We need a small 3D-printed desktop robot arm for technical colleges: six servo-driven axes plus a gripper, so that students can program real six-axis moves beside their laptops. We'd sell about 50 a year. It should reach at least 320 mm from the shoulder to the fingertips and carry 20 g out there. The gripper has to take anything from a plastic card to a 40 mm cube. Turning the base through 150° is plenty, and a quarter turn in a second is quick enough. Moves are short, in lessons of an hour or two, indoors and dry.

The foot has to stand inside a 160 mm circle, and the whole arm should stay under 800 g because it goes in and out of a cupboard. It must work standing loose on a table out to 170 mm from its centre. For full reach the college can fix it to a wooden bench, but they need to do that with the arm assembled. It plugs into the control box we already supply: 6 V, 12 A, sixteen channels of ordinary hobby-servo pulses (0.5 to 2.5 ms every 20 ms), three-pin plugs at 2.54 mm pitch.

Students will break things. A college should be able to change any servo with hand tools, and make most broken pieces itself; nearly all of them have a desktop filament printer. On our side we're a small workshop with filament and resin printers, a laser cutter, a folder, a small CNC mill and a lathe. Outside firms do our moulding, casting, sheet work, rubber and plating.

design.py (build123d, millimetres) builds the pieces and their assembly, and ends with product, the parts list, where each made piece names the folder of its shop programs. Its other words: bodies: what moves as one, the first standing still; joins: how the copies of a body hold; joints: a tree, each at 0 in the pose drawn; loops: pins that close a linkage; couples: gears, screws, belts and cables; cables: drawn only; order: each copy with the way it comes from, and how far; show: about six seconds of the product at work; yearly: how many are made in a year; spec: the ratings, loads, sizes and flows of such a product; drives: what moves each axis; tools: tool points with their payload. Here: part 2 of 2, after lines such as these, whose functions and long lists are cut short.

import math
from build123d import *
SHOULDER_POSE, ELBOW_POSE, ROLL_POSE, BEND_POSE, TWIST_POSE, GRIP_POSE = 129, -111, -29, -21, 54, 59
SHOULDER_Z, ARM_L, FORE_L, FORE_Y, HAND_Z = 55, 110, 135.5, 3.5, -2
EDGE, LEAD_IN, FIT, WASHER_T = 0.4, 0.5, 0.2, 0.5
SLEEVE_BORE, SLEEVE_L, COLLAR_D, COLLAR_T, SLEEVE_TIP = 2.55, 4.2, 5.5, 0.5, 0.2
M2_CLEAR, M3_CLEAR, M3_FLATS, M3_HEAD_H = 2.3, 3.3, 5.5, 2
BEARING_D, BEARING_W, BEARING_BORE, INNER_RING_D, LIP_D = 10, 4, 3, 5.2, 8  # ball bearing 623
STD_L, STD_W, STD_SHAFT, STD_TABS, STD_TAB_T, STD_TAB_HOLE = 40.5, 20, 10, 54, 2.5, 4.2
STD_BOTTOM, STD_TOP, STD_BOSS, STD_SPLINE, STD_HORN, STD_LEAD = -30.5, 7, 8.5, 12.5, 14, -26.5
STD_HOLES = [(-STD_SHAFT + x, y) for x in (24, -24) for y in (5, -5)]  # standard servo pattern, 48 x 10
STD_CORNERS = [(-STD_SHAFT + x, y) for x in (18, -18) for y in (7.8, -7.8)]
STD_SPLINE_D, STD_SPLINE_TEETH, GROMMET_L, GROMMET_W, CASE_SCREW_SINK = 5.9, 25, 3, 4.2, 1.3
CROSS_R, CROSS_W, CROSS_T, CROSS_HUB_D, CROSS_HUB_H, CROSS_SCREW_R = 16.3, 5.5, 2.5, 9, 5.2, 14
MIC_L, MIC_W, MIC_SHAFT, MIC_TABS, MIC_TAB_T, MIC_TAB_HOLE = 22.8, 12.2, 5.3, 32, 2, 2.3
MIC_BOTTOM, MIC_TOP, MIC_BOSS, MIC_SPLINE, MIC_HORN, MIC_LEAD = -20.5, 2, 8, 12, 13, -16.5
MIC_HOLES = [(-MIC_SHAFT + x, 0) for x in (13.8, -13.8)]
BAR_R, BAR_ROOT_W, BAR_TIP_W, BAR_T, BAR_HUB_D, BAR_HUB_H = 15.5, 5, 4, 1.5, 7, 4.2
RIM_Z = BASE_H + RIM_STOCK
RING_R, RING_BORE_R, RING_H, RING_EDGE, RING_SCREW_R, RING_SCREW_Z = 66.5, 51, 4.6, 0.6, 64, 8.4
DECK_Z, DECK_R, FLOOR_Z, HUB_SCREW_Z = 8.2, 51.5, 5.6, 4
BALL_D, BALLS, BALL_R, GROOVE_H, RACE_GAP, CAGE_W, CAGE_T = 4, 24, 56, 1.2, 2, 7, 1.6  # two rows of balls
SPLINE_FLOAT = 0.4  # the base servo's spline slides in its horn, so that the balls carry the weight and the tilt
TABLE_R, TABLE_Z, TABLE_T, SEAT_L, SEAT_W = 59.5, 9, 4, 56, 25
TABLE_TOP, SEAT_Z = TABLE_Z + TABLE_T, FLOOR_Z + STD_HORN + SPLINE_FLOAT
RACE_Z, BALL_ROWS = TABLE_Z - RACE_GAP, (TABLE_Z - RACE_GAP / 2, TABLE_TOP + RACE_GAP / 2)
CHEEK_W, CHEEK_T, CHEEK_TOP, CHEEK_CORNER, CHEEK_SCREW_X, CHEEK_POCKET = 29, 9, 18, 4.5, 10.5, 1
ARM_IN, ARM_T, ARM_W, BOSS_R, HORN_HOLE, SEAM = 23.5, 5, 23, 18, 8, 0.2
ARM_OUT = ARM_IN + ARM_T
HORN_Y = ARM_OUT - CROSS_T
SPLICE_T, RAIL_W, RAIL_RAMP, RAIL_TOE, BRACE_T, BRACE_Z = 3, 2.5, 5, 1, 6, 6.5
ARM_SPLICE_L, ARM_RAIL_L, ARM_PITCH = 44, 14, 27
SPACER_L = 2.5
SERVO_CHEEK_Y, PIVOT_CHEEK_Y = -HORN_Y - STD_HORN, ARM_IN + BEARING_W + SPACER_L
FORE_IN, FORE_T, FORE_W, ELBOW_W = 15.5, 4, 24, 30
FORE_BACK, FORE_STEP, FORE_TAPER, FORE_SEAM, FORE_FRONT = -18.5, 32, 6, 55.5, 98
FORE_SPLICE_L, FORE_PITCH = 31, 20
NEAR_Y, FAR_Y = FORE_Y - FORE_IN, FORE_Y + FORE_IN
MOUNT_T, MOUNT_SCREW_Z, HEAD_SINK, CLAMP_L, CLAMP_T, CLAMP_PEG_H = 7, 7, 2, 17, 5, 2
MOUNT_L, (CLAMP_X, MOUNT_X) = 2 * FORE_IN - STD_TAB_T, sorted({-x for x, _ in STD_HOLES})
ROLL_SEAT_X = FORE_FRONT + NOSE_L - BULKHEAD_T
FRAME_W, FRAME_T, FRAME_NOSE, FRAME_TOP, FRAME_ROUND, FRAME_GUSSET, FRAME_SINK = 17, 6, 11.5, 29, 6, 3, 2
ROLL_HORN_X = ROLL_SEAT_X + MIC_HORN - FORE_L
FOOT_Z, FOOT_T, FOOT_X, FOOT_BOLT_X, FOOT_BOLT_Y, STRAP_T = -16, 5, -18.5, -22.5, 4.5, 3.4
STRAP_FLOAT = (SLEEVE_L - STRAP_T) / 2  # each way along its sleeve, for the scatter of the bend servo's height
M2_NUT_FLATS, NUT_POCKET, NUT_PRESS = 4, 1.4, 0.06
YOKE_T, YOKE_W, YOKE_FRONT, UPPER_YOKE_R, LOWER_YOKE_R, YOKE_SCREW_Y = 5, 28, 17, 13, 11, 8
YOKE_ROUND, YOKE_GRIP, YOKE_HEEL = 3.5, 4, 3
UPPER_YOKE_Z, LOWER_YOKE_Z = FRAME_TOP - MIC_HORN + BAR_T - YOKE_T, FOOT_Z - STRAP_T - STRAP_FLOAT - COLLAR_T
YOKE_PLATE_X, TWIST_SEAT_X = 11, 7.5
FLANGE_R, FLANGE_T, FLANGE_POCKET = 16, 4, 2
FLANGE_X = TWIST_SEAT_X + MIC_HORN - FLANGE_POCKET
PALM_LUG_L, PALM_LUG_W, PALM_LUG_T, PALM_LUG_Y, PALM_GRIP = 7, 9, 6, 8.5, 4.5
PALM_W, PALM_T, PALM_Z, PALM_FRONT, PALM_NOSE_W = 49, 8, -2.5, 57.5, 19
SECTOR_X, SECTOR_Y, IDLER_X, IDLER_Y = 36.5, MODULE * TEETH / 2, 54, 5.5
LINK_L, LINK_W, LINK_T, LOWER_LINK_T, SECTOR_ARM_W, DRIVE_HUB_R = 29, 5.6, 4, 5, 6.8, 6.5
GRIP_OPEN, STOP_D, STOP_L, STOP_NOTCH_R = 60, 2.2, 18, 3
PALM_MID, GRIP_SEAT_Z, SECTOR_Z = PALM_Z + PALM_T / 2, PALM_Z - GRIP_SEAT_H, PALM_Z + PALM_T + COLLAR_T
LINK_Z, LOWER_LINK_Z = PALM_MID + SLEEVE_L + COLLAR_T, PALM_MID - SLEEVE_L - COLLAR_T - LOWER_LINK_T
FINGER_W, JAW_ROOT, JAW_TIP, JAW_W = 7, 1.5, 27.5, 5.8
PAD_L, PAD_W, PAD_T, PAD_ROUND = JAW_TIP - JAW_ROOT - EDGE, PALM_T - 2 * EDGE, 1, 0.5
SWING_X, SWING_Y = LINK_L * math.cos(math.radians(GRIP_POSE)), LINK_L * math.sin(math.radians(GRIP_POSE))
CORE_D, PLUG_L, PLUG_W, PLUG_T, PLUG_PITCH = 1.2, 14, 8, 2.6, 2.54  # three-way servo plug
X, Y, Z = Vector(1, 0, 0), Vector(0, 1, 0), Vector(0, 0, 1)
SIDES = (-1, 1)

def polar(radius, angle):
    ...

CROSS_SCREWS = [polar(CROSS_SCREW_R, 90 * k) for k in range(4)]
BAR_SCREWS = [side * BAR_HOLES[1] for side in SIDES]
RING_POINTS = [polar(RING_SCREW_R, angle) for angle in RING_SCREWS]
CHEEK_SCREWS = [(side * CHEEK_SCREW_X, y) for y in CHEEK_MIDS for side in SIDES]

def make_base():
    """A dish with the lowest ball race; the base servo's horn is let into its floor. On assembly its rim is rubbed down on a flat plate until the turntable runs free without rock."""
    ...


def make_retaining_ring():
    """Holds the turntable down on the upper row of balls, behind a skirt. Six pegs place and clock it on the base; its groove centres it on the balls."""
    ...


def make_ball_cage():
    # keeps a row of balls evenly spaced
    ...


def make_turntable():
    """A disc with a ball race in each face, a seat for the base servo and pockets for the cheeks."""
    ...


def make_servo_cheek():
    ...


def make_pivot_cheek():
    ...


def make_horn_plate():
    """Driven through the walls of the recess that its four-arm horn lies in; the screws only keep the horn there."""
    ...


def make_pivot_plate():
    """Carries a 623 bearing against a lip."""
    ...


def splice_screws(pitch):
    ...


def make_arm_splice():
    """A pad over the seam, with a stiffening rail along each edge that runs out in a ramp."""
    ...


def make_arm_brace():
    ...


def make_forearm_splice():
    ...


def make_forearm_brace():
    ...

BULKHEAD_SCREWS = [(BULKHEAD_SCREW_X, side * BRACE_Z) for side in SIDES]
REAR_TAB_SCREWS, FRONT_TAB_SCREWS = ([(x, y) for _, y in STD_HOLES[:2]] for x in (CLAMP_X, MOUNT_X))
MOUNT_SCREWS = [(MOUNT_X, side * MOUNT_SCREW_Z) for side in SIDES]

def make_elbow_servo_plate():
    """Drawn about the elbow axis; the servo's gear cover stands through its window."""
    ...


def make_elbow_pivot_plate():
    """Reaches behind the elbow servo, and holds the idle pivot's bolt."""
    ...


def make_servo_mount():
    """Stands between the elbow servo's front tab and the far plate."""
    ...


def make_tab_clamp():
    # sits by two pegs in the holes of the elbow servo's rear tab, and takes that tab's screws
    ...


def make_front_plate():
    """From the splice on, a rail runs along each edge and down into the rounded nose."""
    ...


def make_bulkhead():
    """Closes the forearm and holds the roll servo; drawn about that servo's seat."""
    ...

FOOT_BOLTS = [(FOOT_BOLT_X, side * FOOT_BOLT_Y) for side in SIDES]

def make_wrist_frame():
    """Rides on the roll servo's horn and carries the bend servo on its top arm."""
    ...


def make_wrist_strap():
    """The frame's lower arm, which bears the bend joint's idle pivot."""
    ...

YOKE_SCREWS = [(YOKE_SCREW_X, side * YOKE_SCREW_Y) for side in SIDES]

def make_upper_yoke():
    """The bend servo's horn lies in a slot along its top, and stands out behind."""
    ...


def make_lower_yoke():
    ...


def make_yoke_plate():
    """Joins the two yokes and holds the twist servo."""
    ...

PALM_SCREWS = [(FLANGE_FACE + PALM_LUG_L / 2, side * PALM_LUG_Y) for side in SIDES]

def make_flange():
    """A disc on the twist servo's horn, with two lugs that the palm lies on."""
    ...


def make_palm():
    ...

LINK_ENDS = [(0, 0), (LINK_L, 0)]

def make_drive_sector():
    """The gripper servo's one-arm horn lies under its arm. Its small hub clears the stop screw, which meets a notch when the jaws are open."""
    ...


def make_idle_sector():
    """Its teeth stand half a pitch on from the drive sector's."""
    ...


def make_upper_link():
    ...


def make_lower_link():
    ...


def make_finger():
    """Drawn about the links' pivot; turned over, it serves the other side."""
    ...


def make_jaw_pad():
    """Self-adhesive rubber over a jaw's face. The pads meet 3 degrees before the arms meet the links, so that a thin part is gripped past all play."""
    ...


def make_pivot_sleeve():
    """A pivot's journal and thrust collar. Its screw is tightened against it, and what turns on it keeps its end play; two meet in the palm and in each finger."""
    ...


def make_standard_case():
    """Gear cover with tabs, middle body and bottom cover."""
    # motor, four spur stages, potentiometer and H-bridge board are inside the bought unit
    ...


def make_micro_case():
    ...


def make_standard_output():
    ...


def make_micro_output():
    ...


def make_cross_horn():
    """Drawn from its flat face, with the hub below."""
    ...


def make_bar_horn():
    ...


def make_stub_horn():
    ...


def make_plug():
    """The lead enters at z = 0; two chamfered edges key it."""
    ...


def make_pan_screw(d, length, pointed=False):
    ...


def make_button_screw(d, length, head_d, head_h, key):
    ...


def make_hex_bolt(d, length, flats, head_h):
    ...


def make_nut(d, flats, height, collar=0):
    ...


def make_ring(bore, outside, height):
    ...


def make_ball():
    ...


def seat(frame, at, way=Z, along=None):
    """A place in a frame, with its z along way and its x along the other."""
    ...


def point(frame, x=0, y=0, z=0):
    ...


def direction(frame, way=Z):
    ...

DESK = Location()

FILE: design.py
ARM = Pos(0, 0, SHOULDER_Z) * Rot(0, -SHOULDER_POSE, 0)
FORE = ARM * Pos(ARM_L, 0, 0) * Rot(0, -ELBOW_POSE, 0)
WRIST = FORE * Pos(FORE_L, FORE_Y, 0) * Rot(ROLL_POSE, 0, 0)
YOKE = WRIST * Rot(0, 0, BEND_POSE)
HAND = YOKE * Pos(0, 0, HAND_Z) * Rot(TWIST_POSE, 0, 0)
SECTOR = {side: HAND * Pos(SECTOR_X, side * SECTOR_Y, 0) * Rot(0, 0, side * GRIP_POSE) for side in SIDES}
IDLER = {side: HAND * Pos(IDLER_X, side * IDLER_Y, 0) * Rot(0, 0, side * GRIP_POSE) for side in SIDES}
FINGER = {side: seat(HAND, (IDLER_X + SWING_X, side * (IDLER_Y + SWING_Y), PALM_MID), side * Z, X) for side in SIDES}

STANDARD_SERVOS = {
    "base": seat(DESK, (0, 0, SEAT_Z), -Z, X),
    "shoulder": seat(DESK, (0, SERVO_CHEEK_Y, SHOULDER_Z), Y, Z),
    "elbow": seat(FORE, (0, NEAR_Y, 0), -Y, -X),
}
MICRO_SERVOS = {
    "roll": seat(FORE, (ROLL_SEAT_X, FORE_Y, 0), X, Z),
    "bend": seat(WRIST, (0, 0, FRAME_TOP), -Z, X),
    "twist": seat(YOKE, (TWIST_SEAT_X, 0, HAND_Z), X, -Y),
    "grip": seat(HAND, (SECTOR_X, SECTOR_Y, GRIP_SEAT_Z), Z, Y),
}
HORNS = {
    "base": seat(DESK, (0, 0, FLOOR_Z), -Z, X),
    "shoulder": seat(ARM, (0, -HORN_Y, 0), Y, X),
    "elbow": seat(ARM, (ARM_L, -HORN_Y, 0), -Y, X),
    "roll": seat(WRIST, (ROLL_HORN_X, 0, 0), X, Z),
    "bend": seat(YOKE, (0, 0, FRAME_TOP - MIC_HORN), -Z, X),
    "twist": seat(HAND, (FLANGE_X + FLANGE_POCKET, 0, 0), X, Z),
    "grip": SECTOR[1] * Pos(0, 0, GRIP_SEAT_Z + MIC_HORN),
}
BEARINGS = [seat(ARM, (x, ARM_IN, 0), Y) for x in (0, ARM_L)]


def heads(frame, points, z, way=Z):
    """Screws whose heads bear at that height, and look that way."""
    return [seat(frame, (x, y, z), way) for x, y in points]


def side_heads(frame, points, y, side):
    """The same on a side plate, where points are along and across the link."""
    return [seat(frame, (x, y, z), side * Y) for x, z in points]


ARM_SCREWS = [(ARM_L / 2 + x, z) for x, z in splice_screws(ARM_PITCH)]
FORE_SCREWS = [(FORE_SEAM + x, z) for x, z in splice_screws(FORE_PITCH)]
BAR_POINTS = [(x, 0) for x in BAR_SCREWS]
OVER_HORN = {"roll": FRAME_T - BAR_T - FRAME_SINK, "bend": YOKE_T - BAR_T, "twist": FLANGE_T - FLANGE_POCKET, "grip": SECTOR_Z + LINK_T - GRIP_SEAT_Z - MIC_HORN}

# Screws, nuts and sleeves: for each kind, its uses and the places of each use.
HARDWARE = {
    "Floor screw": {"base horn": heads(HORNS["base"], CROSS_SCREWS, FLOOR_Z - HUB_SCREW_Z)},  # sunk well clear of the desk
    "Short screw": {
        **{f"{axis} horn": heads(HORNS[axis], CROSS_SCREWS, ARM_T - CROSS_T) for axis in ("shoulder", "elbow")},
        **{f"{axis} tabs": heads(MICRO_SERVOS[axis], MIC_HOLES, -MIC_TAB_T, -Z) for axis in ("roll", "bend", "twist")},
        "grip tabs": heads(MICRO_SERVOS["grip"], MIC_HOLES[1:], -MIC_TAB_T, -Z),
    },
    "Horn screw": {axis: heads(HORNS[axis], BAR_POINTS, OVER_HORN[axis]) for axis in ("roll", "bend", "twist")},
    "Medium screw": {
        "ring": heads(DESK, RING_POINTS, RING_SCREW_Z, -Z),
        "mount": side_heads(FORE, MOUNT_SCREWS, FAR_Y + FORE_T - HEAD_SINK, 1),
        "clamp": side_heads(FORE, REAR_TAB_SCREWS, NEAR_Y - FORE_T + HEAD_SINK, -1),
        "bulkhead near": side_heads(FORE, BULKHEAD_SCREWS, NEAR_Y - FORE_T, -1),
        "bulkhead far": side_heads(FORE, BULKHEAD_SCREWS, FAR_Y + FORE_T, 1),
        "upper yoke": heads(YOKE, YOKE_SCREWS, UPPER_YOKE_Z + YOKE_GRIP),
        "lower yoke": heads(YOKE, YOKE_SCREWS, LOWER_YOKE_Z - YOKE_GRIP, -Z),
        "palm": heads(HAND, PALM_SCREWS, PALM_Z - PALM_GRIP, -Z),
    },
    "Long screw": {
        "arm near": side_heads(ARM, ARM_SCREWS, -ARM_OUT - SPLICE_T, -1),
        "arm far": side_heads(ARM, ARM_SCREWS, ARM_OUT + SPLICE_T, 1),
        "forearm near": side_heads(FORE, FORE_SCREWS, NEAR_Y - FORE_T - SPLICE_T, -1),
        "forearm far": side_heads(FORE, FORE_SCREWS, FAR_Y + FORE_T + SPLICE_T, 1),
        "elbow tabs": side_heads(FORE, FRONT_TAB_SCREWS, NEAR_Y - FORE_T, -1),
    },
    "Stop screw": {"grip": heads(MICRO_SERVOS["grip"], MIC_HOLES[:1], -MIC_TAB_T, -Z)},  # holds a tab, stands through the palm and ends the jaws' opening
    "Turret screw": {
        "cheeks": heads(DESK, CHEEK_SCREWS, TABLE_Z, -Z),
        **{f"{axis} tabs": heads(STANDARD_SERVOS[axis], STD_HOLES, -STD_TAB_T, -Z) for axis in ("base", "shoulder")},
    },
    "Case screw": {axis: heads(place, STD_CORNERS, STD_BOTTOM + CASE_SCREW_SINK, -Z) for axis, place in STANDARD_SERVOS.items()},
    # The spline screws go in with a thread locker that suits plastics.
    # With the shoulder bolt out, a 2 mm hexagon driver reaches the shoulder's through the far cheek and its bearing
    "Shoulder spline screw": {"shoulder": [HORNS["shoulder"]]},
    "Standard spline screw": {"elbow": [HORNS["elbow"]]},
    "Micro spline screw": {axis: [HORNS[axis] * Pos(0, 0, grip)] for axis, grip in OVER_HORN.items()},
    "Strap bolt": {"strap": heads(WRIST, FOOT_BOLTS, FOOT_Z - STRAP_T, -Z)},
    "Strap nut": {"strap": heads(WRIST, FOOT_BOLTS, FOOT_Z + FOOT_T - NUT_POCKET)},
    "Lock nut": {
        "shoulder": [seat(DESK, (0, PIVOT_CHEEK_Y + CHEEK_T + WASHER_T, SHOULDER_Z), Y)],
        "elbow": [seat(FORE, (0, ARM_IN + BEARING_W + WASHER_T, 0), Y)],
    },
    "Wrist nut": {"bend": [YOKE * Pos(0, 0, FOOT_Z + STRAP_FLOAT)]},
    "Link screw": {side: heads(IDLER[side], LINK_ENDS, LINK_Z + LINK_T) for side in SIDES},
    "Sector screw": {
        "idle sector": heads(SECTOR[-1], LINK_ENDS[:1], SECTOR_Z + SLEEVE_L),
        **{side: heads(SECTOR[side], LINK_ENDS[1:], SECTOR_Z + SLEEVE_L) for side in SIDES},
    },
    # Each is placed by the back of its collar; silicone grease keeps it in its bore until its screw is in.
    "Pivot sleeve": {
        "bend": [YOKE * Pos(0, 0, LOWER_YOKE_Z)],
        "idle sector": heads(SECTOR[-1], LINK_ENDS[:1], SECTOR_Z - COLLAR_T),
        **{("knuckle", side): heads(SECTOR[side], LINK_ENDS[1:], SECTOR_Z - COLLAR_T) for side in SIDES},
        **{("upper", side): heads(IDLER[side], LINK_ENDS, LINK_Z, -Z) for side in SIDES},
        **{("lower", side): heads(IDLER[side], LINK_ENDS, LOWER_LINK_Z + LOWER_LINK_T) for side in SIDES},
    },
}


def places(kind):
    return [place for use in HARDWARE[kind].values() for place in use]


def copies(kind, *uses):
    """The names of that kind's copies in these uses."""
    every = [use for use, spots in HARDWARE[kind].items() for _ in spots]
    return [f"{kind}-{k + 1}" for k, use in enumerate(every) if use in uses]


def numbered(name, *numbers):
    return [f"{name}-{n}" for n in numbers]


# ======== Leads: flat, three cores, hanging outside ========
def lead_way(servo, exit_x, exit_z, body, *runs):
    """A lead's way as (body, point): out of its servo, then along each (body, frame, points)."""
    start = [(body, Vector(point(servo, exit_x + step, 0, exit_z))) for step in (0, 3)]
    return start + [(on, Vector(point(frame, *p))) for on, frame, points in runs for p in points]


STD_EXIT, MIC_EXIT = (STD_L / 2 - STD_SHAFT + GROMMET_L, STD_LEAD), (MIC_L / 2 - MIC_SHAFT, MIC_LEAD)
SERVOS = STANDARD_SERVOS | MICRO_SERVOS
LEADS = {
    "base": lead_way(SERVOS["base"], *STD_EXIT, "turret", ("turret", DESK, [
        (28, -6, 46), (46, -23, 43), (53, -35, 37), (58, -50, 28), (65, -61, 15), (67, -73, 6), (61, -89, 3), (59, -105, 3), (58, -150, 1.5), (60, -185, 1.5)])),
    "shoulder": lead_way(SERVOS["shoulder"], *STD_EXIT, "turret", ("turret", DESK, [
        (4, -67, 79), (11, -65, 84), (20, -61, 86), (34, -61, 82), (47, -64, 70), (52, -71, 54), (50, -82, 33), (48, -95, 14), (49, -110, 4), (45, -145, 1.5), (42, -180, 1.5)])),
    "elbow": lead_way(SERVOS["elbow"], *STD_EXIT, "forearm", ("forearm", FORE, [
        (-25, 12, -3), (-39, -6, -21), (-59, -22, -33), (-83, -38, -51), (-96, -47, -66), (-90, -51, -75), (-66, -46, -80), (-53, -36, -75), (-61, -21, -61), (-70, -13, -51), (-74, -11, -47)])),
    "roll": lead_way(SERVOS["roll"], *MIC_EXIT, "forearm", ("forearm", FORE, [
        (76, 6, 16), (78, 14, 19), (75, 25, 16), (70, 31, 6), (64, 33, -8), (50, 33, -40), (42, 33, -56), (44, 34, -64), (58, 38, -85), (71, 42, -92), (77, 46, -91)])),
    "bend": lead_way(SERVOS["bend"], *MIC_EXIT, "wrist", ("wrist", WRIST, [
        (18, 2, 43), (27, 6, 40), (34, 6, 43), (42, 8, 44), (49, 13, 39), (54, 19, 32), (56, 26, 20), (55, 32, 2), (51, 37, -17), (44, 41, -31), (33, 46, -44), (19, 52, -51), (12, 63, -54)])),
    "twist": lead_way(SERVOS["twist"], *MIC_EXIT, "yoke", ("yoke", YOKE, [(-8, -16, 2)]), ("wrist", WRIST, [(-14, -18, 9), (-19, -19, 16), (-26, -17, 23)]), ("forearm", FORE, [
        (98, 9, 25), (87, 27, 15), (77, 36, -17), (76, 39, -43), (80, 43, -63), (74, 51, -90), (60, 53, -114), (43, 54, -126), (33, 54, -122), (30, 54, -112)])),
    "grip": lead_way(SERVOS["grip"], *MIC_EXIT, "hand", ("hand", HAND, [
        (36, 30, -19), (38, 38, -12), (46, 42, -11), (52, 38, -15), (49, 31, -25), (42, 24, -29), (37, 10, -38), (36, -2, -44), (28, -11, -43), (20, -21, -47), (14, -29, -50)])),
}


def ribbon(axis):
    """Along a lead: its body, point, heading and the way that its cores lie side by side."""
    way, across, stations = LEADS[axis], Vector(direction(SERVOS[axis], Y)), []
    for k, (body, at) in enumerate(way):
        before, after = way[max(k - 1, 0)][1], way[min(k + 1, len(way) - 1)][1]
        heading = ((at - before).normalized() if k else Vector()) + ((after - at).normalized() if k < len(way) - 1 else Vector())
        heading = heading.normalized()
        across = (across - heading * across.dot(heading)).normalized()
        if at.Z < PLUG_W:  # it lies flat on the desk
            across = Z.cross(heading).normalized() * math.copysign(1, Z.cross(heading).dot(across))
        stations.append((body, at, heading, across))
    return stations


def plug_place(axis):
    _, at, heading, across = ribbon(axis)[-1]
    return seat(DESK, at, heading, across)


if __name__ == "__main__":
    horn_plate, pivot_plate, arm_splice, arm_brace = make_horn_plate(), make_pivot_plate(), make_arm_splice(), make_arm_brace()
    forearm_splice, forearm_brace, front_plate = make_forearm_splice(), make_forearm_brace(), make_front_plate()
    upper_link, lower_link, finger, jaw_pad = make_upper_link(), make_lower_link(), make_finger(), make_jaw_pad()
    standard_case, standard_output, micro_case, micro_output = make_standard_case(), make_standard_output(), make_micro_case(), make_micro_output()
    cross_horn, bar_horn, plug, ball, ball_cage = make_cross_horn(), make_bar_horn(), make_plug(), make_ball(), make_ball_cage()
    inner_ring, outer_ring = make_ring(BEARING_BORE, INNER_RING_D, BEARING_W), make_ring(INNER_RING_D + 0.5, BEARING_D, BEARING_W)
    shapes = {
        "Floor screw": make_pan_screw(2.2, 4.5, True),
        "Short screw": make_pan_screw(2.2, 6.5, True), "Medium screw": make_pan_screw(2.2, 9.5, True), "Long screw": make_pan_screw(2.2, 13, True),
        "Turret screw": make_pan_screw(2.9, 9.5, True), "Case screw": make_pan_screw(1.6, 16), "Horn screw": make_pan_screw(1.6, 6, True),
        "Shoulder spline screw": make_button_screw(3, 6, 5.7, 1.65, 2), "Standard spline screw": make_pan_screw(3, 6), "Micro spline screw": make_pan_screw(2, 8),
        "Strap bolt": make_pan_screw(2, 10), "Strap nut": make_nut(2, M2_NUT_FLATS, 1.6, 0.6), "Lock nut": make_nut(3, M3_FLATS, 2.4, 1.6),
        "Wrist nut": make_nut(2.5, 5, 2, 0.75), "Pivot sleeve": make_pivot_sleeve(),
        "Stop screw": make_pan_screw(STOP_D, STOP_L), "Link screw": make_pan_screw(2.5, 20), "Sector screw": make_pan_screw(2.5, 12, True),
    }
    fitted = lambda kind: [place * shapes[kind] for place in places(kind)]
    assembly = Compound(children=[
        DESK * make_base(),  # Base-1
        Pos(0, 0, RIM_Z) * make_retaining_ring(),  # Retaining ring-1
        *[Pos(0, 0, z - CAGE_T / 2) * ball_cage for z in BALL_ROWS],  # Ball cage
        *[Pos(*polar(BALL_R, 360 * k / BALLS), z) * ball for z in BALL_ROWS for k in range(BALLS)],  # Ball
        DESK * make_turntable(),  # Turntable-1
        seat(DESK, (0, SERVO_CHEEK_Y + CHEEK_T, SHOULDER_Z), -Y, X) * make_servo_cheek(),  # Servo cheek-1
        seat(DESK, (0, PIVOT_CHEEK_Y + CHEEK_T, SHOULDER_Z), -Y, X) * make_pivot_cheek(),  # Pivot cheek-1
        seat(ARM, (0, -ARM_IN, 0), -Y, X) * horn_plate,  # Horn plate-1
        seat(ARM, (ARM_L, -ARM_OUT, 0), Y, -X) * horn_plate,  # Horn plate-2
        seat(ARM, (0, ARM_OUT, 0), -Y, X) * pivot_plate,  # Pivot plate-1
        seat(ARM, (ARM_L, ARM_OUT, 0), -Y, -X) * pivot_plate,  # Pivot plate-2
        *[seat(ARM, (ARM_L / 2, side * ARM_OUT, 0), side * Y, X) * arm_splice for side in SIDES],  # Arm splice
        *[ARM * Pos(ARM_L / 2, 0, side * BRACE_Z - BRACE_T / 2) * arm_brace for side in SIDES],  # Arm brace
        seat(FORE, (0, NEAR_Y, 0), -Y, X) * make_elbow_servo_plate(),  # Elbow servo plate-1
        seat(FORE, (0, FAR_Y, 0), Y, X) * make_elbow_pivot_plate(),  # Elbow pivot plate-1
        seat(FORE, (MOUNT_X - MOUNT_T / 2, FAR_Y - MOUNT_L, 0), X, Y) * make_servo_mount(),  # Servo mount-1
        seat(FORE, (CLAMP_X, NEAR_Y + STD_TAB_T, 0), Y, X) * make_tab_clamp(),  # Tab clamp-1
        *[seat(FORE, (0, FORE_Y + side * FORE_IN, 0), side * Y, X) * front_plate for side in SIDES],  # Front plate
        *[seat(FORE, (FORE_SEAM, FORE_Y + side * (FORE_IN + FORE_T), 0), side * Y, X) * forearm_splice for side in SIDES],  # Forearm splice
        *[FORE * Pos(FORE_SEAM, FORE_Y, side * BRACE_Z - BRACE_T / 2) * forearm_brace for side in SIDES],  # Forearm brace
        FORE * Pos(ROLL_SEAT_X, FORE_Y, 0) * make_bulkhead(),  # Bulkhead-1
        WRIST * make_wrist_frame(),  # Wrist frame-1
        WRIST * Pos(0, 0, FOOT_Z - STRAP_T) * make_wrist_strap(),  # Wrist strap-1
        YOKE * Pos(0, 0, UPPER_YOKE_Z) * make_upper_yoke(),  # Upper yoke-1
        seat(YOKE, (0, 0, LOWER_YOKE_Z), -Z, X) * make_lower_yoke(),  # Lower yoke-1
        YOKE * make_yoke_plate(),  # Yoke plate-1
        HAND * make_flange(),  # Flange-1
        HAND * make_palm(),  # Palm-1
        SECTOR[1] * Pos(0, 0, SECTOR_Z) * make_drive_sector(),  # Drive sector-1
        SECTOR[-1] * Pos(0, 0, SECTOR_Z) * make_idle_sector(),  # Idle sector-1
        *[IDLER[side] * Pos(0, 0, LINK_Z) * upper_link for side in SIDES],  # Upper link
        *[IDLER[side] * Pos(0, 0, LOWER_LINK_Z) * lower_link for side in SIDES],  # Lower link
        *[FINGER[side] * finger for side in SIDES],  # Finger
        *[seat(FINGER[side], (JAW_TIP - PAD_L / 2, -IDLER_Y, 0), -Y, X) * jaw_pad for side in SIDES],  # Jaw pad
        *[place * standard_case for place in STANDARD_SERVOS.values()],  # Standard servo case
        *[HORNS[axis] * Pos(0, 0, -STD_HORN - (SPLINE_FLOAT if axis == "base" else 0)) * standard_output for axis in STANDARD_SERVOS],  # Standard servo output
        *[place * micro_case for place in MICRO_SERVOS.values()],  # Micro servo case
        *[HORNS[axis] * Pos(0, 0, -MIC_HORN) * micro_output for axis in MICRO_SERVOS],  # Micro servo output
        *[HORNS[axis] * cross_horn for axis in STANDARD_SERVOS],  # Cross horn
        *[HORNS[axis] * bar_horn for axis in ("roll", "bend", "twist")],  # Bar horn
        HORNS["grip"] * make_stub_horn(),  # Stub horn-1
        *[plug_place(axis) * plug for axis in LEADS],  # Plug
        *[place * inner_ring for place in BEARINGS],  # Bearing inner ring
        *[place * outer_ring for place in BEARINGS],  # Bearing outer ring
        BEARINGS[0] * Pos(0, 0, BEARING_W) * make_ring(3.2, 5, SPACER_L),  # Spacer-1
        *[BEARINGS[1] * Pos(0, 0, z) * make_ring(3.2, 5, WASHER_T) for z in (-WASHER_T, BEARING_W)],  # Shim
        seat(DESK, (0, PIVOT_CHEEK_Y + CHEEK_T, SHOULDER_Z), Y) * make_ring(3.2, 7, WASHER_T),  # Cheek washer-1
        seat(ARM, (0, ARM_IN, 0), -Y) * make_pan_screw(3, 22),  # Shoulder bolt-1
        seat(FORE, (0, FAR_Y + M3_HEAD_H, 0), -Y, X) * make_hex_bolt(3, 12, M3_FLATS, M3_HEAD_H),  # Elbow bolt-1
        seat(YOKE, (0, 0, LOWER_YOKE_Z - YOKE_T), -Z) * make_pan_screw(2.5, 14),  # Wrist bolt-1
        *fitted("Floor screw"),  # Floor screw
        *fitted("Short screw"),  # Short screw
        *fitted("Medium screw"),  # Medium screw
        *fitted("Long screw"),  # Long screw
        *fitted("Stop screw"),  # Stop screw
        *fitted("Turret screw"),  # Turret screw
        *fitted("Case screw"),  # Case screw
        *fitted("Horn screw"),  # Horn screw
        *fitted("Shoulder spline screw"),  # Shoulder spline screw
        *fitted("Standard spline screw"),  # Standard spline screw
        *fitted("Micro spline screw"),  # Micro spline screw
        *fitted("Strap bolt"),  # Strap bolt
        *fitted("Strap nut"),  # Strap nut
        *fitted("Lock nut"),  # Lock nut
        *fitted("Wrist nut"),  # Wrist nut
        *fitted("Link screw"),  # Link screw
        *fitted("Sector screw"),  # Sector screw
        *fitted("Pivot sleeve"),  # Pivot sleeve
    ])


# ======== The product ========
def printed(name):
    return {"folder": name.lower().replace(" ", "_"), "material": "PETG", "finish": "black plastic"}


def tapped(d, pitch, x, y, z0, z1):
    return {"male": False, "d": d, "pitch": pitch, "from": [x, y, z0], "to": [x, y, z1]}


def flat_ended(d, length, pitch, grams):
    """A screw for plastics with no point, for the places where its end stands proud."""
    return {"bought": f"thread-forming pan-head screw {d} x {length}, flat end", "finish": "zinc steel", "material": "cold-heading steel C10C", "grams": grams,
            "threads": [{"male": True, "d": d, "pitch": -pitch, "from": [0, 0, 0], "to": [0, 0, -length]}]}


def put(names, frame=DESK, way=Z, travel=30):
    """A step of assembly: these copies come in from that way of the frame."""
    return {"put": [names] if isinstance(names, str) else names, "from": direction(frame, way), "travel": travel}


def fasten(kind, use):
    return put(copies(kind, use), HARDWARE[kind][use][0], travel=25)


def sleeve(use):
    """Pivot sleeves go into their bores journal first."""
    return put(copies("Pivot sleeve", use), HARDWARE["Pivot sleeve"][use][0], -Z, 10)


def group(name, first, *steps):
    return {"group": name, "steps": [{"put": [first] if isinstance(first, str) else first}, *steps]}


def servo_parts(axis):
    """Case and output of the servo on that axis."""
    kind, axes = ("Standard", STANDARD_SERVOS) if axis in STANDARD_SERVOS else ("Micro", MICRO_SERVOS)
    return [f"{kind} servo {part}-{list(axes).index(axis) + 1}" for part in ("case", "output")]


def case(axis):
    return servo_parts(axis)[:1] + copies("Case screw", axis)


def output(axis):
    horn = dict(zip(HORNS, numbered("Cross horn", 1, 2, 3) + numbered("Bar horn", 1, 2, 3) + ["Stub horn-1"]))[axis]
    return [servo_parts(axis)[1], horn, *copies("Floor screw", f"{axis} horn"), *copies("Short screw", f"{axis} horn"),
            *(copy for kind in ("Horn screw", "Shoulder spline screw", "Standard spline screw", "Micro spline screw") for copy in copies(kind, axis))]


def hinge(name, on, moves, frame, way, limits=None, pose=0):
    joint = {"name": name, "type": "hinge", "on": on, "moves": moves, "at": point(frame), "axis": direction(frame, way)}
    return joint | ({"range": [limit - pose for limit in limits]} if limits else {})


STANDARD, MICRO = "MG996R metal-gear servo 6 V 2.5 A, 1.08 N m, with lead", "MG90S metal-gear micro servo 6 V 1 A, 0.22 N m, with lead"
NUMBER, HANDED = {-1: 1, 1: 2}, {-1: "right", 1: "left"}
SECTOR_BODY = {-1: "idle sector", 1: "drive sector"}
LOWER_BALLS, UPPER_BALLS = (numbered("Ball", *range(first, first + BALLS)) for first in (1, BALLS + 1))
MORTISED = {"Arm brace": numbered("Horn plate", 1, 2) + numbered("Pivot plate", 1, 2),
            "Forearm brace": ["Elbow servo plate-1", "Elbow pivot plate-1", *numbered("Front plate", 1, 2)]}

product = {
    "name": "Printed six-axis servo arm with gripper",
    "yearly": 50,
    "pieces": {
        **{name: printed(name) for name in (
            "Base", "Retaining ring", "Ball cage", "Turntable", "Servo cheek", "Pivot cheek", "Horn plate", "Pivot plate", "Arm splice", "Arm brace",
            "Elbow servo plate", "Elbow pivot plate", "Servo mount", "Tab clamp", "Front plate", "Forearm splice", "Forearm brace", "Bulkhead",
            "Wrist frame", "Wrist strap", "Upper yoke", "Lower yoke", "Yoke plate",
            "Flange", "Palm", "Drive sector", "Idle sector", "Upper link", "Lower link", "Finger")},
        "Pivot sleeve": {"folder": "pivot_sleeve", "material": "free-cutting steel 11SMnPb30", "finish": "blackened steel"},
        "Jaw pad": {"folder": "jaw_pad", "material": "rubber NBR", "finish": "black rubber"},
        "Standard servo case": {"bought": STANDARD, "finish": "black plastic", "material": "PBT-GF30", "grams": 51,
                                "threads": [tapped(1.6, 0.35, x, y, STD_BOTTOM + CASE_SCREW_SINK, STD_BOTTOM + 20) for x, y in STD_CORNERS]},
        "Standard servo output": {"bought": STANDARD, "finish": "brass", "material": "brass C360", "grams": 3, "threads": [tapped(3, 0.5, 0, 0, STD_SPLINE, STD_SPLINE - 7)]},
        "Micro servo case": {"bought": MICRO, "finish": "#5a4d46 plastic", "material": "PC", "grams": 12.4},
        "Micro servo output": {"bought": MICRO, "finish": "brass", "material": "brass C360", "grams": 1, "threads": [tapped(2, 0.4, 0, 0, MIC_SPLINE, MIC_SPLINE - 7)]},
        "Cross horn": {"bought": "four-arm servo horn, 25 teeth", "finish": "black plastic", "material": "PA6-GF30", "grams": 1.5},
        "Bar horn": {"bought": "two-arm micro servo horn, 20 teeth", "finish": "black plastic", "material": "PA6-GF30", "grams": 0.4},
        "Stub horn": {"bought": "one-arm micro servo horn, 20 teeth", "finish": "black plastic", "material": "PA6-GF30", "grams": 0.3},
        "Plug": {"bought": "three-way servo plug, 2.54 pitch, 6 V DC 3 A, crimped on its lead", "finish": "black plastic", "material": "PA6", "grams": 0.4},
        "Ball": {"bought": f"BALL {BALL_D}"},
        "Bearing inner ring": {"bought": "BEARING 623"},
        "Bearing outer ring": {"bought": "BEARING 623"},
        "Spacer": {"bought": "round spacer 3.2 x 5 x 2.5", "finish": "brass", "material": "brass C360", "grams": 0.25},
        "Shim": {"bought": "shim ring 3.2 x 5 x 0.5", "finish": "steel", "material": "spring steel", "grams": 0.05},
        **{name: {"bought": size} for name, size in {
            "Cheek washer": "ISO7089 M3", "Shoulder bolt": "ISO7045 M3x22", "Elbow bolt": "ISO4017 M3x12", "Wrist bolt": "ISO7045 M2.5x14",
            "Short screw": "TAPPING 2.2x6.5", "Medium screw": "TAPPING 2.2x9.5", "Long screw": "TAPPING 2.2x13", "Turret screw": "TAPPING 2.9x9.5",
            "Floor screw": "TAPPING 2.2x4.5", "Case screw": "ISO7045 M1.6x16", "Horn screw": "TAPPING 1.6x6",
            "Shoulder spline screw": "ISO7380 M3x6", "Standard spline screw": "ISO7045 M3x6", "Micro spline screw": "ISO7045 M2x8",
            "Strap bolt": "ISO7045 M2x10", "Strap nut": "ISO10511 M2", "Lock nut": "ISO10511 M3", "Wrist nut": "ISO10511 M2.5",
            "Sector screw": "TAPPING 2.5x12"}.items()},
        "Stop screw": flat_ended(STOP_D, STOP_L, 1, 0.45),
        "Link screw": flat_ended(2.5, 20, 1.1, 0.7),
    },
    "bodies": {
        "base": ["Base-1", "Retaining ring-1", "Ball cage-1", "Ball cage-2", *LOWER_BALLS, *UPPER_BALLS, *output("base"), *copies("Medium screw", "ring")],
        "turret": ["Turntable-1", "Servo cheek-1", "Pivot cheek-1", *case("base"), *case("shoulder"), "Plug-1", "Plug-2",
                   "Bearing inner ring-1", "Spacer-1", "Shoulder bolt-1", "Cheek washer-1", *copies("Lock nut", "shoulder"),
                   *copies("Turret screw", "cheeks", "base tabs", "shoulder tabs")],
        "upper arm": [*(copy for name in ("Horn plate", "Pivot plate", "Arm splice", "Arm brace", "Bearing outer ring") for copy in numbered(name, 1, 2)),
                      *output("shoulder"), *output("elbow"), *copies("Long screw", "arm near", "arm far")],
        "forearm": [*(copy for name in ("Front plate", "Forearm splice", "Forearm brace") for copy in numbered(name, 1, 2)),
                    "Elbow servo plate-1", "Elbow pivot plate-1", "Servo mount-1", "Tab clamp-1", "Bulkhead-1", *case("elbow"), *case("roll"), *numbered("Plug", 3, 4, 6),
                    "Bearing inner ring-2", "Shim-1", "Shim-2", "Elbow bolt-1", *copies("Lock nut", "elbow"), *copies("Short screw", "roll tabs"),
                    *copies("Medium screw", "mount", "clamp", "bulkhead near", "bulkhead far"), *copies("Long screw", "forearm near", "forearm far", "elbow tabs")],
        "wrist": ["Wrist frame-1", "Wrist strap-1", *output("roll"), *case("bend"), "Plug-5",
                  *copies("Short screw", "bend tabs"), *copies("Strap bolt", "strap"), *copies("Strap nut", "strap")],
        "yoke": ["Upper yoke-1", "Lower yoke-1", "Yoke plate-1", *output("bend"), *case("twist"), "Wrist bolt-1", "Wrist nut-1",
                 *copies("Pivot sleeve", "bend"), *copies("Short screw", "twist tabs"), *copies("Medium screw", "upper yoke", "lower yoke")],
        "hand": ["Flange-1", "Palm-1", *output("twist"), *case("grip"), "Plug-7", *copies("Short screw", "grip tabs"), *copies("Stop screw", "grip"),
                 *copies("Medium screw", "palm"), *copies("Sector screw", "idle sector"), *copies("Pivot sleeve", "idle sector")],
        "drive sector": ["Drive sector-1", *output("grip")],
        "idle sector": ["Idle sector-1"],
        **{f"{HANDED[side]} finger": [f"Finger-{NUMBER[side]}", f"Jaw pad-{NUMBER[side]}", *copies("Sector screw", side),
                                      *copies("Pivot sleeve", ("knuckle", side))] for side in SIDES},
        **{f"{HANDED[side]} links": [f"Upper link-{NUMBER[side]}", f"Lower link-{NUMBER[side]}", *copies("Link screw", side),
                                     *copies("Pivot sleeve", ("upper", side), ("lower", side))] for side in SIDES},
    },

    "joins": [
        *[[f"Bearing outer ring-{n}", f"Pivot plate-{n}", "press"] for n in (1, 2)],
        *[[copy, plate, "press"] for name, plates in MORTISED.items() for copy in numbered(name, 1, 2) for plate in plates],
        *[[nut, "Wrist frame-1", "press"] for nut in copies("Strap nut", "strap")],
        *[[f"Jaw pad-{n}", f"Finger-{n}", "glue"] for n in (1, 2)],
    ],
    "joints": [
        hinge("base", "base", "turret", Pos(0, 0, TABLE_Z), Z, (-90, 90)),
        hinge("shoulder", "turret", "upper arm", ARM, -Y, (0, 180), SHOULDER_POSE),
        hinge("elbow", "upper arm", "forearm", FORE, -Y, (-135, 45), ELBOW_POSE),
        hinge("roll", "forearm", "wrist", HORNS["roll"], Z, (-90, 90), ROLL_POSE),
        hinge("bend", "wrist", "yoke", WRIST, Z, (-90, 90), BEND_POSE),
        hinge("twist", "yoke", "hand", HORNS["twist"], Z, (-90, 90), TWIST_POSE),
        hinge("grip", "hand", "drive sector", SECTOR[1] * Pos(0, 0, SECTOR_Z), Z, (0, GRIP_OPEN), GRIP_POSE),
        hinge("idle sector", "hand", "idle sector", SECTOR[-1] * Pos(0, 0, SECTOR_Z), Z),
        *[hinge(f"{HANDED[side]} knuckle", SECTOR_BODY[side], f"{HANDED[side]} finger", SECTOR[side] * Pos(LINK_L, 0, SECTOR_Z), Z) for side in SIDES],
        *[hinge(f"{HANDED[side]} links", "hand", f"{HANDED[side]} links", IDLER[side], Z) for side in SIDES],
    ],
    "loops": [{"between": [f"{HANDED[side]} links", f"{HANDED[side]} finger"], "at": point(FINGER[side]), "axis": direction(HAND)} for side in SIDES],
    "couples": [{"follows": "idle sector", "drive": "grip", "ratio": -1, "between": ["Idle sector-1", "Drive sector-1"]}],
    # Peak is the stall torque at 6 V, rated half of it. The servos have no brakes.
    "drives": [
        *[{"joint": axis, "by": servo_parts(axis), "rated": 0.54, "peak": 1.08, "speed": 300} for axis in STANDARD_SERVOS],
        *[{"joint": axis, "by": servo_parts(axis), "rated": 0.11, "peak": 0.22, "speed": 600} for axis in MICRO_SERVOS],
    ],
    "tools": [{"on": "Palm-1", "at": point(HAND, IDLER_X + LINK_L + JAW_TIP - 5, 0, PALM_MID), "payload_kg": 0.02}],
    # One rail: 6 V, 12 A from the fused mains adapter of a separate controller, whose switch cuts all seven drives (11.5 A with all stalled).
    # Each servo holds its own H-bridge and potentiometer, and has one lead: brown ground, red 6 V, orange pulse (50 Hz, 0.5 to 2.5 ms).
    # Plugs 1 to 3 (base, shoulder, elbow: 2.5 A at stall) and 4 to 7 (roll, bend, twist, grip: 1 A) go by extension leads to channels 0 to 6 of its pulse board.
    "cables": [{"d": CORE_D, "finish": finish, "through": [[body, list(at + across * lane * CORE_D), list(heading)] for body, at, heading, across in ribbon(axis)]}
               for axis in LEADS for lane, finish in ((-1, "#4a2014 rubber"), (0, "#b82a14 rubber"), (1, "#e06a1c rubber"))],
    # Each servo is driven to mid-travel (1.5 ms) and its horn goes on with the joint at mid-range; the controller trims what is left of a tooth.
    "order": [
        *[group(f"{axis} servo", servo_parts(axis), fasten("Case screw", axis)) for axis in STANDARD_SERVOS],
        # The slewing bearing is stacked upside down on its ring, and screwed shut before it is turned over.
        group("dish", "Base-1", put("Cross horn-1"), fasten("Floor screw", "base horn")),
        group("slewing bearing", "Retaining ring-1", put("Ball cage-2", way=-Z), put(UPPER_BALLS, way=-Z), put("Turntable-1", way=-Z),
              put("Ball cage-1", way=-Z), put(LOWER_BALLS, way=-Z), put("@dish", way=-Z), fasten("Medium screw", "ring")),
        {"put": ["@slewing bearing"]},
        put("@base servo", travel=50), fasten("Turret screw", "base tabs"),
        # Each link is stacked from its far side: a plate, the braces pressed into it, then the other plates onto their tenons.
        group("bulkhead", "Bulkhead-1", put(servo_parts("roll"), FORE, -X), fasten("Short screw", "roll tabs")),
        group("elbow bearing", "Pivot plate-2", put(["Bearing inner ring-2", "Bearing outer ring-2"], DESK, -Y)),
        group("elbow drive", "Elbow servo plate-1", put("@elbow servo", DESK, Y),
              {"put": ["Tab clamp-1"], "path": [[0, 2 * CLAMP_PEG_H, 0], [20 * v for v in direction(FORE, -X)]]}, fasten("Medium screw", "clamp")),
        group("forearm", "Elbow pivot plate-1", put("Servo mount-1", DESK, -Y), fasten("Medium screw", "mount"),
              put("Elbow bolt-1", DESK, -Y), put("Shim-1", DESK, Y), put("@elbow bearing", DESK, Y), put("Shim-2", DESK, Y), fasten("Lock nut", "elbow"),
              put(numbered("Forearm brace", 1, 2), DESK, -Y, 50), put("Front plate-2", DESK, Y), put("Forearm splice-2", DESK, Y), fasten("Long screw", "forearm far"),
              put("@bulkhead", DESK, -Y), fasten("Medium screw", "bulkhead far"), put("@elbow drive", DESK, -Y, 50), fasten("Long screw", "elbow tabs"),
              put("Front plate-1", DESK, -Y), put("Forearm splice-1", DESK, -Y), fasten("Long screw", "forearm near"), fasten("Medium screw", "bulkhead near")),
        group("elbow plate", "Horn plate-2", put("Cross horn-3", DESK, Y), fasten("Short screw", "elbow horn")),
        group("shoulder plate", "Horn plate-1", put("Cross horn-2", ARM, -Y), fasten("Short screw", "shoulder horn")),
        group("servo cheek", "Servo cheek-1", put("@shoulder servo", DESK, -Y), fasten("Turret screw", "shoulder tabs"),
              put("@shoulder plate", DESK, Y), fasten("Shoulder spline screw", "shoulder")),
        group("arm", "Pivot plate-1", put(["Bearing inner ring-1", "Bearing outer ring-1"], DESK, -Y), put("Shoulder bolt-1", DESK, -Y),
              put("Spacer-1", DESK, Y), put("Pivot cheek-1", DESK, Y), put("Cheek washer-1", DESK, Y), fasten("Lock nut", "shoulder"),
              put(numbered("Arm brace", 1, 2), DESK, -Y), put("@forearm", DESK, Y, 70), put("Arm splice-2", DESK, Y), fasten("Long screw", "arm far"),
              put("@elbow plate", DESK, -Y), fasten("Standard spline screw", "elbow"),
              put("@servo cheek", DESK, -Y), put("Arm splice-1", DESK, -Y), fasten("Long screw", "arm near")),
        put("@arm", travel=60), fasten("Turret screw", "cheeks"),
        group("upper yoke", "Upper yoke-1", put("Bar horn-2", YOKE), fasten("Horn screw", "bend")),
        group("wrist frame", "Wrist frame-1", put("Bar horn-1", WRIST, -X), fasten("Horn screw", "roll"), put(copies("Strap nut", "strap"), WRIST, Z, 10),
              put(servo_parts("bend"), WRIST), fasten("Short screw", "bend tabs"), put("@upper yoke", WRIST, -Z), fasten("Micro spline screw", "bend")),
        put("@wrist frame", WRIST, X), fasten("Micro spline screw", "roll"),
        group("flange", "Flange-1", put("Bar horn-3", HAND, -X), fasten("Horn screw", "twist")),
        group("yoke plate", "Yoke plate-1", put(servo_parts("twist"), YOKE, -X), fasten("Short screw", "twist tabs"),
              put("@flange", YOKE, X), fasten("Micro spline screw", "twist")),
        put("@yoke plate", YOKE, X, 45), fasten("Medium screw", "upper yoke"),
        group("strap", "Wrist strap-1", sleeve("bend"), put("Lower yoke-1", YOKE, -Z), put("Wrist bolt-1", YOKE, -Z), fasten("Wrist nut", "bend")),
        put("@strap", YOKE, -Z), fasten("Medium screw", "lower yoke"), fasten("Strap bolt", "strap"),
        group("drive sector", "Drive sector-1", put("Stub horn-1", HAND, -Z), sleeve(("knuckle", 1))),
        group("idle sector", "Idle sector-1", sleeve("idle sector"), sleeve(("knuckle", -1))),
        *[group(f"{HANDED[side]} finger", f"Finger-{NUMBER[side]}", put(f"Jaw pad-{NUMBER[side]}", FINGER[side], -Y)) for side in SIDES],
        group("gripper", "Palm-1", put(servo_parts("grip"), HAND, -Z), fasten("Short screw", "grip tabs"), fasten("Stop screw", "grip"),
              put("@drive sector", HAND), fasten("Micro spline screw", "grip"), put("@idle sector", HAND), fasten("Sector screw", "idle sector"),
              *[step for side in SIDES for step in (
                  put(f"@{HANDED[side]} finger", HAND, -Z), fasten("Sector screw", side),
                  sleeve(("lower", side)), put(f"Lower link-{NUMBER[side]}", HAND, -Z),
                  sleeve(("upper", side)), put(f"Upper link-{NUMBER[side]}", HAND), fasten("Link screw", side))]),
        put("@gripper", HAND, X), fasten("Medium screw", "palm"),
        *[put(f"Plug-{k + 1}", DESK, way, 120) for k, way in enumerate((Z, Z, -X, Y, Y, Y, -Y))],
    ],
    "show": [
        {"move": {"base": 25, "shoulder": -14, "elbow": -14, "roll": -ROLL_POSE, "bend": -BEND_POSE, "twist": -TWIST_POSE}, "seconds": 0.8},
        {"move": {"shoulder": -42}, "seconds": 0.5},
        {"move": {"grip": -45}, "seconds": 0.4},
        {"move": {"shoulder": -14}, "seconds": 0.5},
        {"move": {"base": -70, "elbow": 35, "roll": -45, "bend": -35, "twist": -110}, "seconds": 1.3},
        {"move": {"elbow": -14, "roll": -ROLL_POSE, "bend": -BEND_POSE, "twist": -TWIST_POSE}, "seconds": 1},
        {"move": {"shoulder": -42}, "seconds": 0.5},
        {"move": {"grip": 0}, "seconds": 0.4},
        {"move": {"shoulder": -14}, "seconds": 0.5},
        {"move": {"base": 0, "shoulder": 0, "elbow": 0, "roll": 0, "bend": 0, "twist": 0}, "seconds": 1},
    ],
    "spec": {
        "grams": 600,
        "volts": 6,
        "loads": [*[{"joint": axis, "newton_metres": 1.08} for axis in STANDARD_SERVOS], *[{"joint": axis, "newton_metres": 0.22} for axis in MICRO_SERVOS]],
    },
}
